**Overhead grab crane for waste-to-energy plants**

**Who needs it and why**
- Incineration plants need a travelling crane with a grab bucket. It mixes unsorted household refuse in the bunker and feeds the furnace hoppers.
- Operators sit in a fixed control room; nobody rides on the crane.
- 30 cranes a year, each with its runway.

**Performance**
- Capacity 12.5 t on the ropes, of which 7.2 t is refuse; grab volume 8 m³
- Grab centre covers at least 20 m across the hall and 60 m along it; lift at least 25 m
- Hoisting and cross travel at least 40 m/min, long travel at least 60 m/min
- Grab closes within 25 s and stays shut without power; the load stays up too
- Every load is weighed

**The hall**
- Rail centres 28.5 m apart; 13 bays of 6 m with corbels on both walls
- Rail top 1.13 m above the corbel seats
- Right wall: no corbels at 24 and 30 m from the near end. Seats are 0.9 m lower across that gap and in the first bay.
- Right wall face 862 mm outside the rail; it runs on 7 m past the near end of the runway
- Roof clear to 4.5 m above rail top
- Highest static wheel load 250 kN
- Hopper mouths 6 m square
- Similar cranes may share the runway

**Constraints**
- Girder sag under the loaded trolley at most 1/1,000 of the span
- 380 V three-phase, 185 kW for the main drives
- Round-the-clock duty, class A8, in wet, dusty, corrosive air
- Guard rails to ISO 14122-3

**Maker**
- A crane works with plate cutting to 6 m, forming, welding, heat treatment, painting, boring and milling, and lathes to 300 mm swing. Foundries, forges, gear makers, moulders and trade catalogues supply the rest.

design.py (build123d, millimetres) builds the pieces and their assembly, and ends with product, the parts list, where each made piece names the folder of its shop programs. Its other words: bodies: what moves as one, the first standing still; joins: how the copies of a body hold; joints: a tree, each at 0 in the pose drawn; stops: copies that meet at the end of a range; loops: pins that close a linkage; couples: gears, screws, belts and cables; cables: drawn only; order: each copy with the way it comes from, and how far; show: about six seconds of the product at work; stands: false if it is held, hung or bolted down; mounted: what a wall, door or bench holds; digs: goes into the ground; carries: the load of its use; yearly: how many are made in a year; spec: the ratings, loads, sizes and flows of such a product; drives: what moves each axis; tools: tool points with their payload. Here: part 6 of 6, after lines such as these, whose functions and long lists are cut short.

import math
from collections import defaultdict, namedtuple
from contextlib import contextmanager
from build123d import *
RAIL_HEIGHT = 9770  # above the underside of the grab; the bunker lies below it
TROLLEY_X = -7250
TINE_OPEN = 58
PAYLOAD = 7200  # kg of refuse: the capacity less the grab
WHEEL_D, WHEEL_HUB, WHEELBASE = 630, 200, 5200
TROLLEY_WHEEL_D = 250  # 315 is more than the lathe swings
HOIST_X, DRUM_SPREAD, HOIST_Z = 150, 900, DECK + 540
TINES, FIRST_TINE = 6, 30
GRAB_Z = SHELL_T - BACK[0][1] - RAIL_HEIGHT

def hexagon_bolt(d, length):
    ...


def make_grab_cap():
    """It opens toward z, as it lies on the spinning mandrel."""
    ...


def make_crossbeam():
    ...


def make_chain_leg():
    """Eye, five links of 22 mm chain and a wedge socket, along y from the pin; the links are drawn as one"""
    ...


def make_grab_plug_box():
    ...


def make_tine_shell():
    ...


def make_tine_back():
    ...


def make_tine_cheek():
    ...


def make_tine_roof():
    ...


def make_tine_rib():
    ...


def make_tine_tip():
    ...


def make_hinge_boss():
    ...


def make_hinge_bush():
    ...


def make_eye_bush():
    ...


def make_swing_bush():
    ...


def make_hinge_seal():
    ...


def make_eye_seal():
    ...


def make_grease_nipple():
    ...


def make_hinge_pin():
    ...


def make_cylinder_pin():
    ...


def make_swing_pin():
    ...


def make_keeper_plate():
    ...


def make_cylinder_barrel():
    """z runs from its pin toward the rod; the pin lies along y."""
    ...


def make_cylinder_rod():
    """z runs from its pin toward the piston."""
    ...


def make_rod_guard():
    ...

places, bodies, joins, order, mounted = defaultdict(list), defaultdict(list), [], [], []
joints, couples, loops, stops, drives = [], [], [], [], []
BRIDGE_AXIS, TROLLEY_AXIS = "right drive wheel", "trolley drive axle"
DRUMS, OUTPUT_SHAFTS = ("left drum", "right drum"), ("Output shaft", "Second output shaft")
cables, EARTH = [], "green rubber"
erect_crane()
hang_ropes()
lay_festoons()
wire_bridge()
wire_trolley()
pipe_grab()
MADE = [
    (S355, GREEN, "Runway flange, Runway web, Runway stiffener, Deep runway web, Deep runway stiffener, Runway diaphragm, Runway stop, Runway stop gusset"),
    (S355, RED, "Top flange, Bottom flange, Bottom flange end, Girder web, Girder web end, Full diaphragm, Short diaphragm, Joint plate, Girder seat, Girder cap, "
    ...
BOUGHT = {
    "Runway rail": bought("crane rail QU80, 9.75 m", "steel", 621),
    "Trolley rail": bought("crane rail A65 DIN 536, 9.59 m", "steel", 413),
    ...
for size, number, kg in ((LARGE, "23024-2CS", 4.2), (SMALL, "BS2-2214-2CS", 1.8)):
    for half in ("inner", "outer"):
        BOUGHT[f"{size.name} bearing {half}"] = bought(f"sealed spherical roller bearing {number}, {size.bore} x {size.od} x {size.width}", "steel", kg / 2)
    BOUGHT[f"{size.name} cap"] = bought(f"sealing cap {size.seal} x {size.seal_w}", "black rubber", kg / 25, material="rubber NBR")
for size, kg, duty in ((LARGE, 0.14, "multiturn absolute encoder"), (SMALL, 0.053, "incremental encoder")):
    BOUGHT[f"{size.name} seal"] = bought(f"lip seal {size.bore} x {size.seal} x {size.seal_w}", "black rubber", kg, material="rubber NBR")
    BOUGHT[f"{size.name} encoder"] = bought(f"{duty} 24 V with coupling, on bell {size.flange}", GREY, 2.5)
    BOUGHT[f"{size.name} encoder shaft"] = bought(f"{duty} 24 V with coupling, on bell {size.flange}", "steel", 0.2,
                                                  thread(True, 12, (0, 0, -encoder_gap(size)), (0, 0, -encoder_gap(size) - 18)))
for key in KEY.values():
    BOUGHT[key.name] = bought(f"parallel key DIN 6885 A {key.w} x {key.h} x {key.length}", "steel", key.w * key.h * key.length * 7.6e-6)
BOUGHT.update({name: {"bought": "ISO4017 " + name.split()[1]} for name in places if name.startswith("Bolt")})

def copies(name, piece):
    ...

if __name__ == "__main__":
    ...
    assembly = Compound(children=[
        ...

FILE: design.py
        *copies("Bolt M24x100", hexagon_bolt(24, 100)),  # Bolt M24x100
        *copies("Grab cap", make_grab_cap()),  # Grab cap
        *copies("Grab plug box", make_grab_plug_box()),  # Grab plug box
        *copies("Tine shell", make_tine_shell()),  # Tine shell
        *copies("Tine cheek", make_tine_cheek()),  # Tine cheek
        *copies("Tine back", make_tine_back()),  # Tine back
        *copies("Hinge boss", make_hinge_boss()),  # Hinge boss
        *copies("Tine roof", make_tine_roof()),  # Tine roof
        *copies("Tine rib", make_tine_rib()),  # Tine rib
        *copies("Tine tip", make_tine_tip()),  # Tine tip
        *copies("Hinge bush", make_hinge_bush()),  # Hinge bush
        *copies("Hinge seal", make_hinge_seal()),  # Hinge seal
        *copies("Hinge pin", make_hinge_pin()),  # Hinge pin
        *copies("Grease nipple", make_grease_nipple()),  # Grease nipple
        *copies("Keeper plate", make_keeper_plate()),  # Keeper plate
        *copies("Cylinder barrel", make_cylinder_barrel()),  # Cylinder barrel
        *copies("Cylinder rod", make_cylinder_rod()),  # Cylinder rod
        *copies("Eye bush", make_eye_bush()),  # Eye bush
        *copies("Eye seal", make_eye_seal()),  # Eye seal
        *copies("Rod guard", make_rod_guard()),  # Rod guard
        *copies("Cylinder pin", make_cylinder_pin()),  # Cylinder pin
        *copies("Crossbeam", make_crossbeam()),  # Crossbeam
        *copies("Swing bush", make_swing_bush()),  # Swing bush
        *copies("Swing pin", make_swing_pin()),  # Swing pin
        *copies("Chain leg", make_chain_leg()),  # Chain leg
    ])

TINES_OPEN = {f"tine {k + 1}": TINE_OPEN for k in range(TINES)}
product = {
    "name": "Double-girder refuse crane 12.9 t x 28.5 m with orange-peel grab",
    "yearly": 30,
    "pieces": {**{name: {"folder": name.lower().replace(" ", "_"), "material": material, "finish": finish}
                  for material, finish, names in MADE for name in names.split(", ")}, **BOUGHT},
    "bodies": dict(bodies),
    "joins": joins,
    "joints": joints,
    "stops": stops,
    "loops": loops,
    "couples": couples,
    "drives": drives,
    "tools": [{"on": "Tank floor-1", "at": [TROLLEY_X + HOIST_X, 0, RAIL_HEIGHT + GRAB_Z + 1000], "payload_kg": PAYLOAD}],
    # Supply, from the plant room's cabinets to the wall box, then by the two festoons to the bridge box and the trolley box.
    # Each rail has its breaker there, and each motor its overload relay. Each cable holds all its cores and an earth core,
    # and the boxes bond bridge, trolley and grab at a lug of their own.
    #   hoist inverter, 380 V 250 A (450 A peak): festoon cables 1 and 2, 3 x 70 + earth each, then 3 x 120 to the hoist motor
    #   hoist fan contactor, 380 V 1 A: cable 3, then 4 x 1.5 to the fan; it runs while the inverter is on and ten minutes longer
    #   thermistor relay, 24 V: cable 4, then a screened pair to the hoist motor; a hot winding or a tripped fan bars lifting
    #   bridge inverter, 380 V 32 A, and trolley inverter, 16 A: cable 3, then 4 x 4 + 2 x 1.5 to each gearmotor and its brake
    #   grab contactor, 380 V 57 A: cable 3, slip rings, reeling cable 4 x 16 + 8 x 1.5, plug box, pump motor
    #   brake contactors, 380 V 3 A: cable 3 to both thrusters and the three motor brakes; lighting, 220 V 7 A from phase to neutral: cable 3, lamp to lamp
    #   PLC, 24 V 10 A: screened cable 4 to the three encoders, height limiter, two limit switches, two distance sensors, grab valve and tank sensor
    #   weighing transmitter on the trolley, 24 V 0.2 A, and its 4-20 mA signal in a screened pair of cable 4; it feeds the summing board
    #   and both load cells with 10 V, up to 120 mA. The PLC warns at 90% of the cut-out's set load, 12.5 t until a finished grab has been weighed, and stops at 110%, on slack rope and on a broken loop
    #   the three stop buttons and the overspeed switch lie in both channels of the safety relay, cable 4, which opens the main contactor; all brakes then close
    # Fixed cables are tied to trays and enter by glands; the trays and most glands are left out
    "cables": cables,
    "order": order,
    "show": [
        {"move": {DRUMS[0]: -250, **TINES_OPEN, "pump shaft": 720}, "seconds": 0.9},
        {"move": {DRUMS[0]: 0}, "seconds": 0.6},
        {"move": {**dict.fromkeys(TINES_OPEN, 0), "pump shaft": 1440}, "seconds": 1},
        {"move": {DRUMS[0]: -600}, "seconds": 1},
        {"move": {TROLLEY_AXIS: math.degrees(17000 / (TROLLEY_WHEEL_D / 2)), BRIDGE_AXIS: math.degrees(9000 / (WHEEL_D / 2))}, "seconds": 2},
        {"move": {**TINES_OPEN, "pump shaft": 2160}, "seconds": 1},
    ],
    "digs": [copy for tine in TINES_OPEN for copy in bodies[tine]],
    "carries": [{"on": [f"Tine shell-{k + 1}" for k in range(TINES)], "newtons": round(PAYLOAD * 9.81)}],
    "stands": False,
    "mounted": mounted,  # on the corbels and the wall; the building's anchor bolts are left out
    "spec": {"grams": 102400000, "volts": 380, "watts": 185000},
}
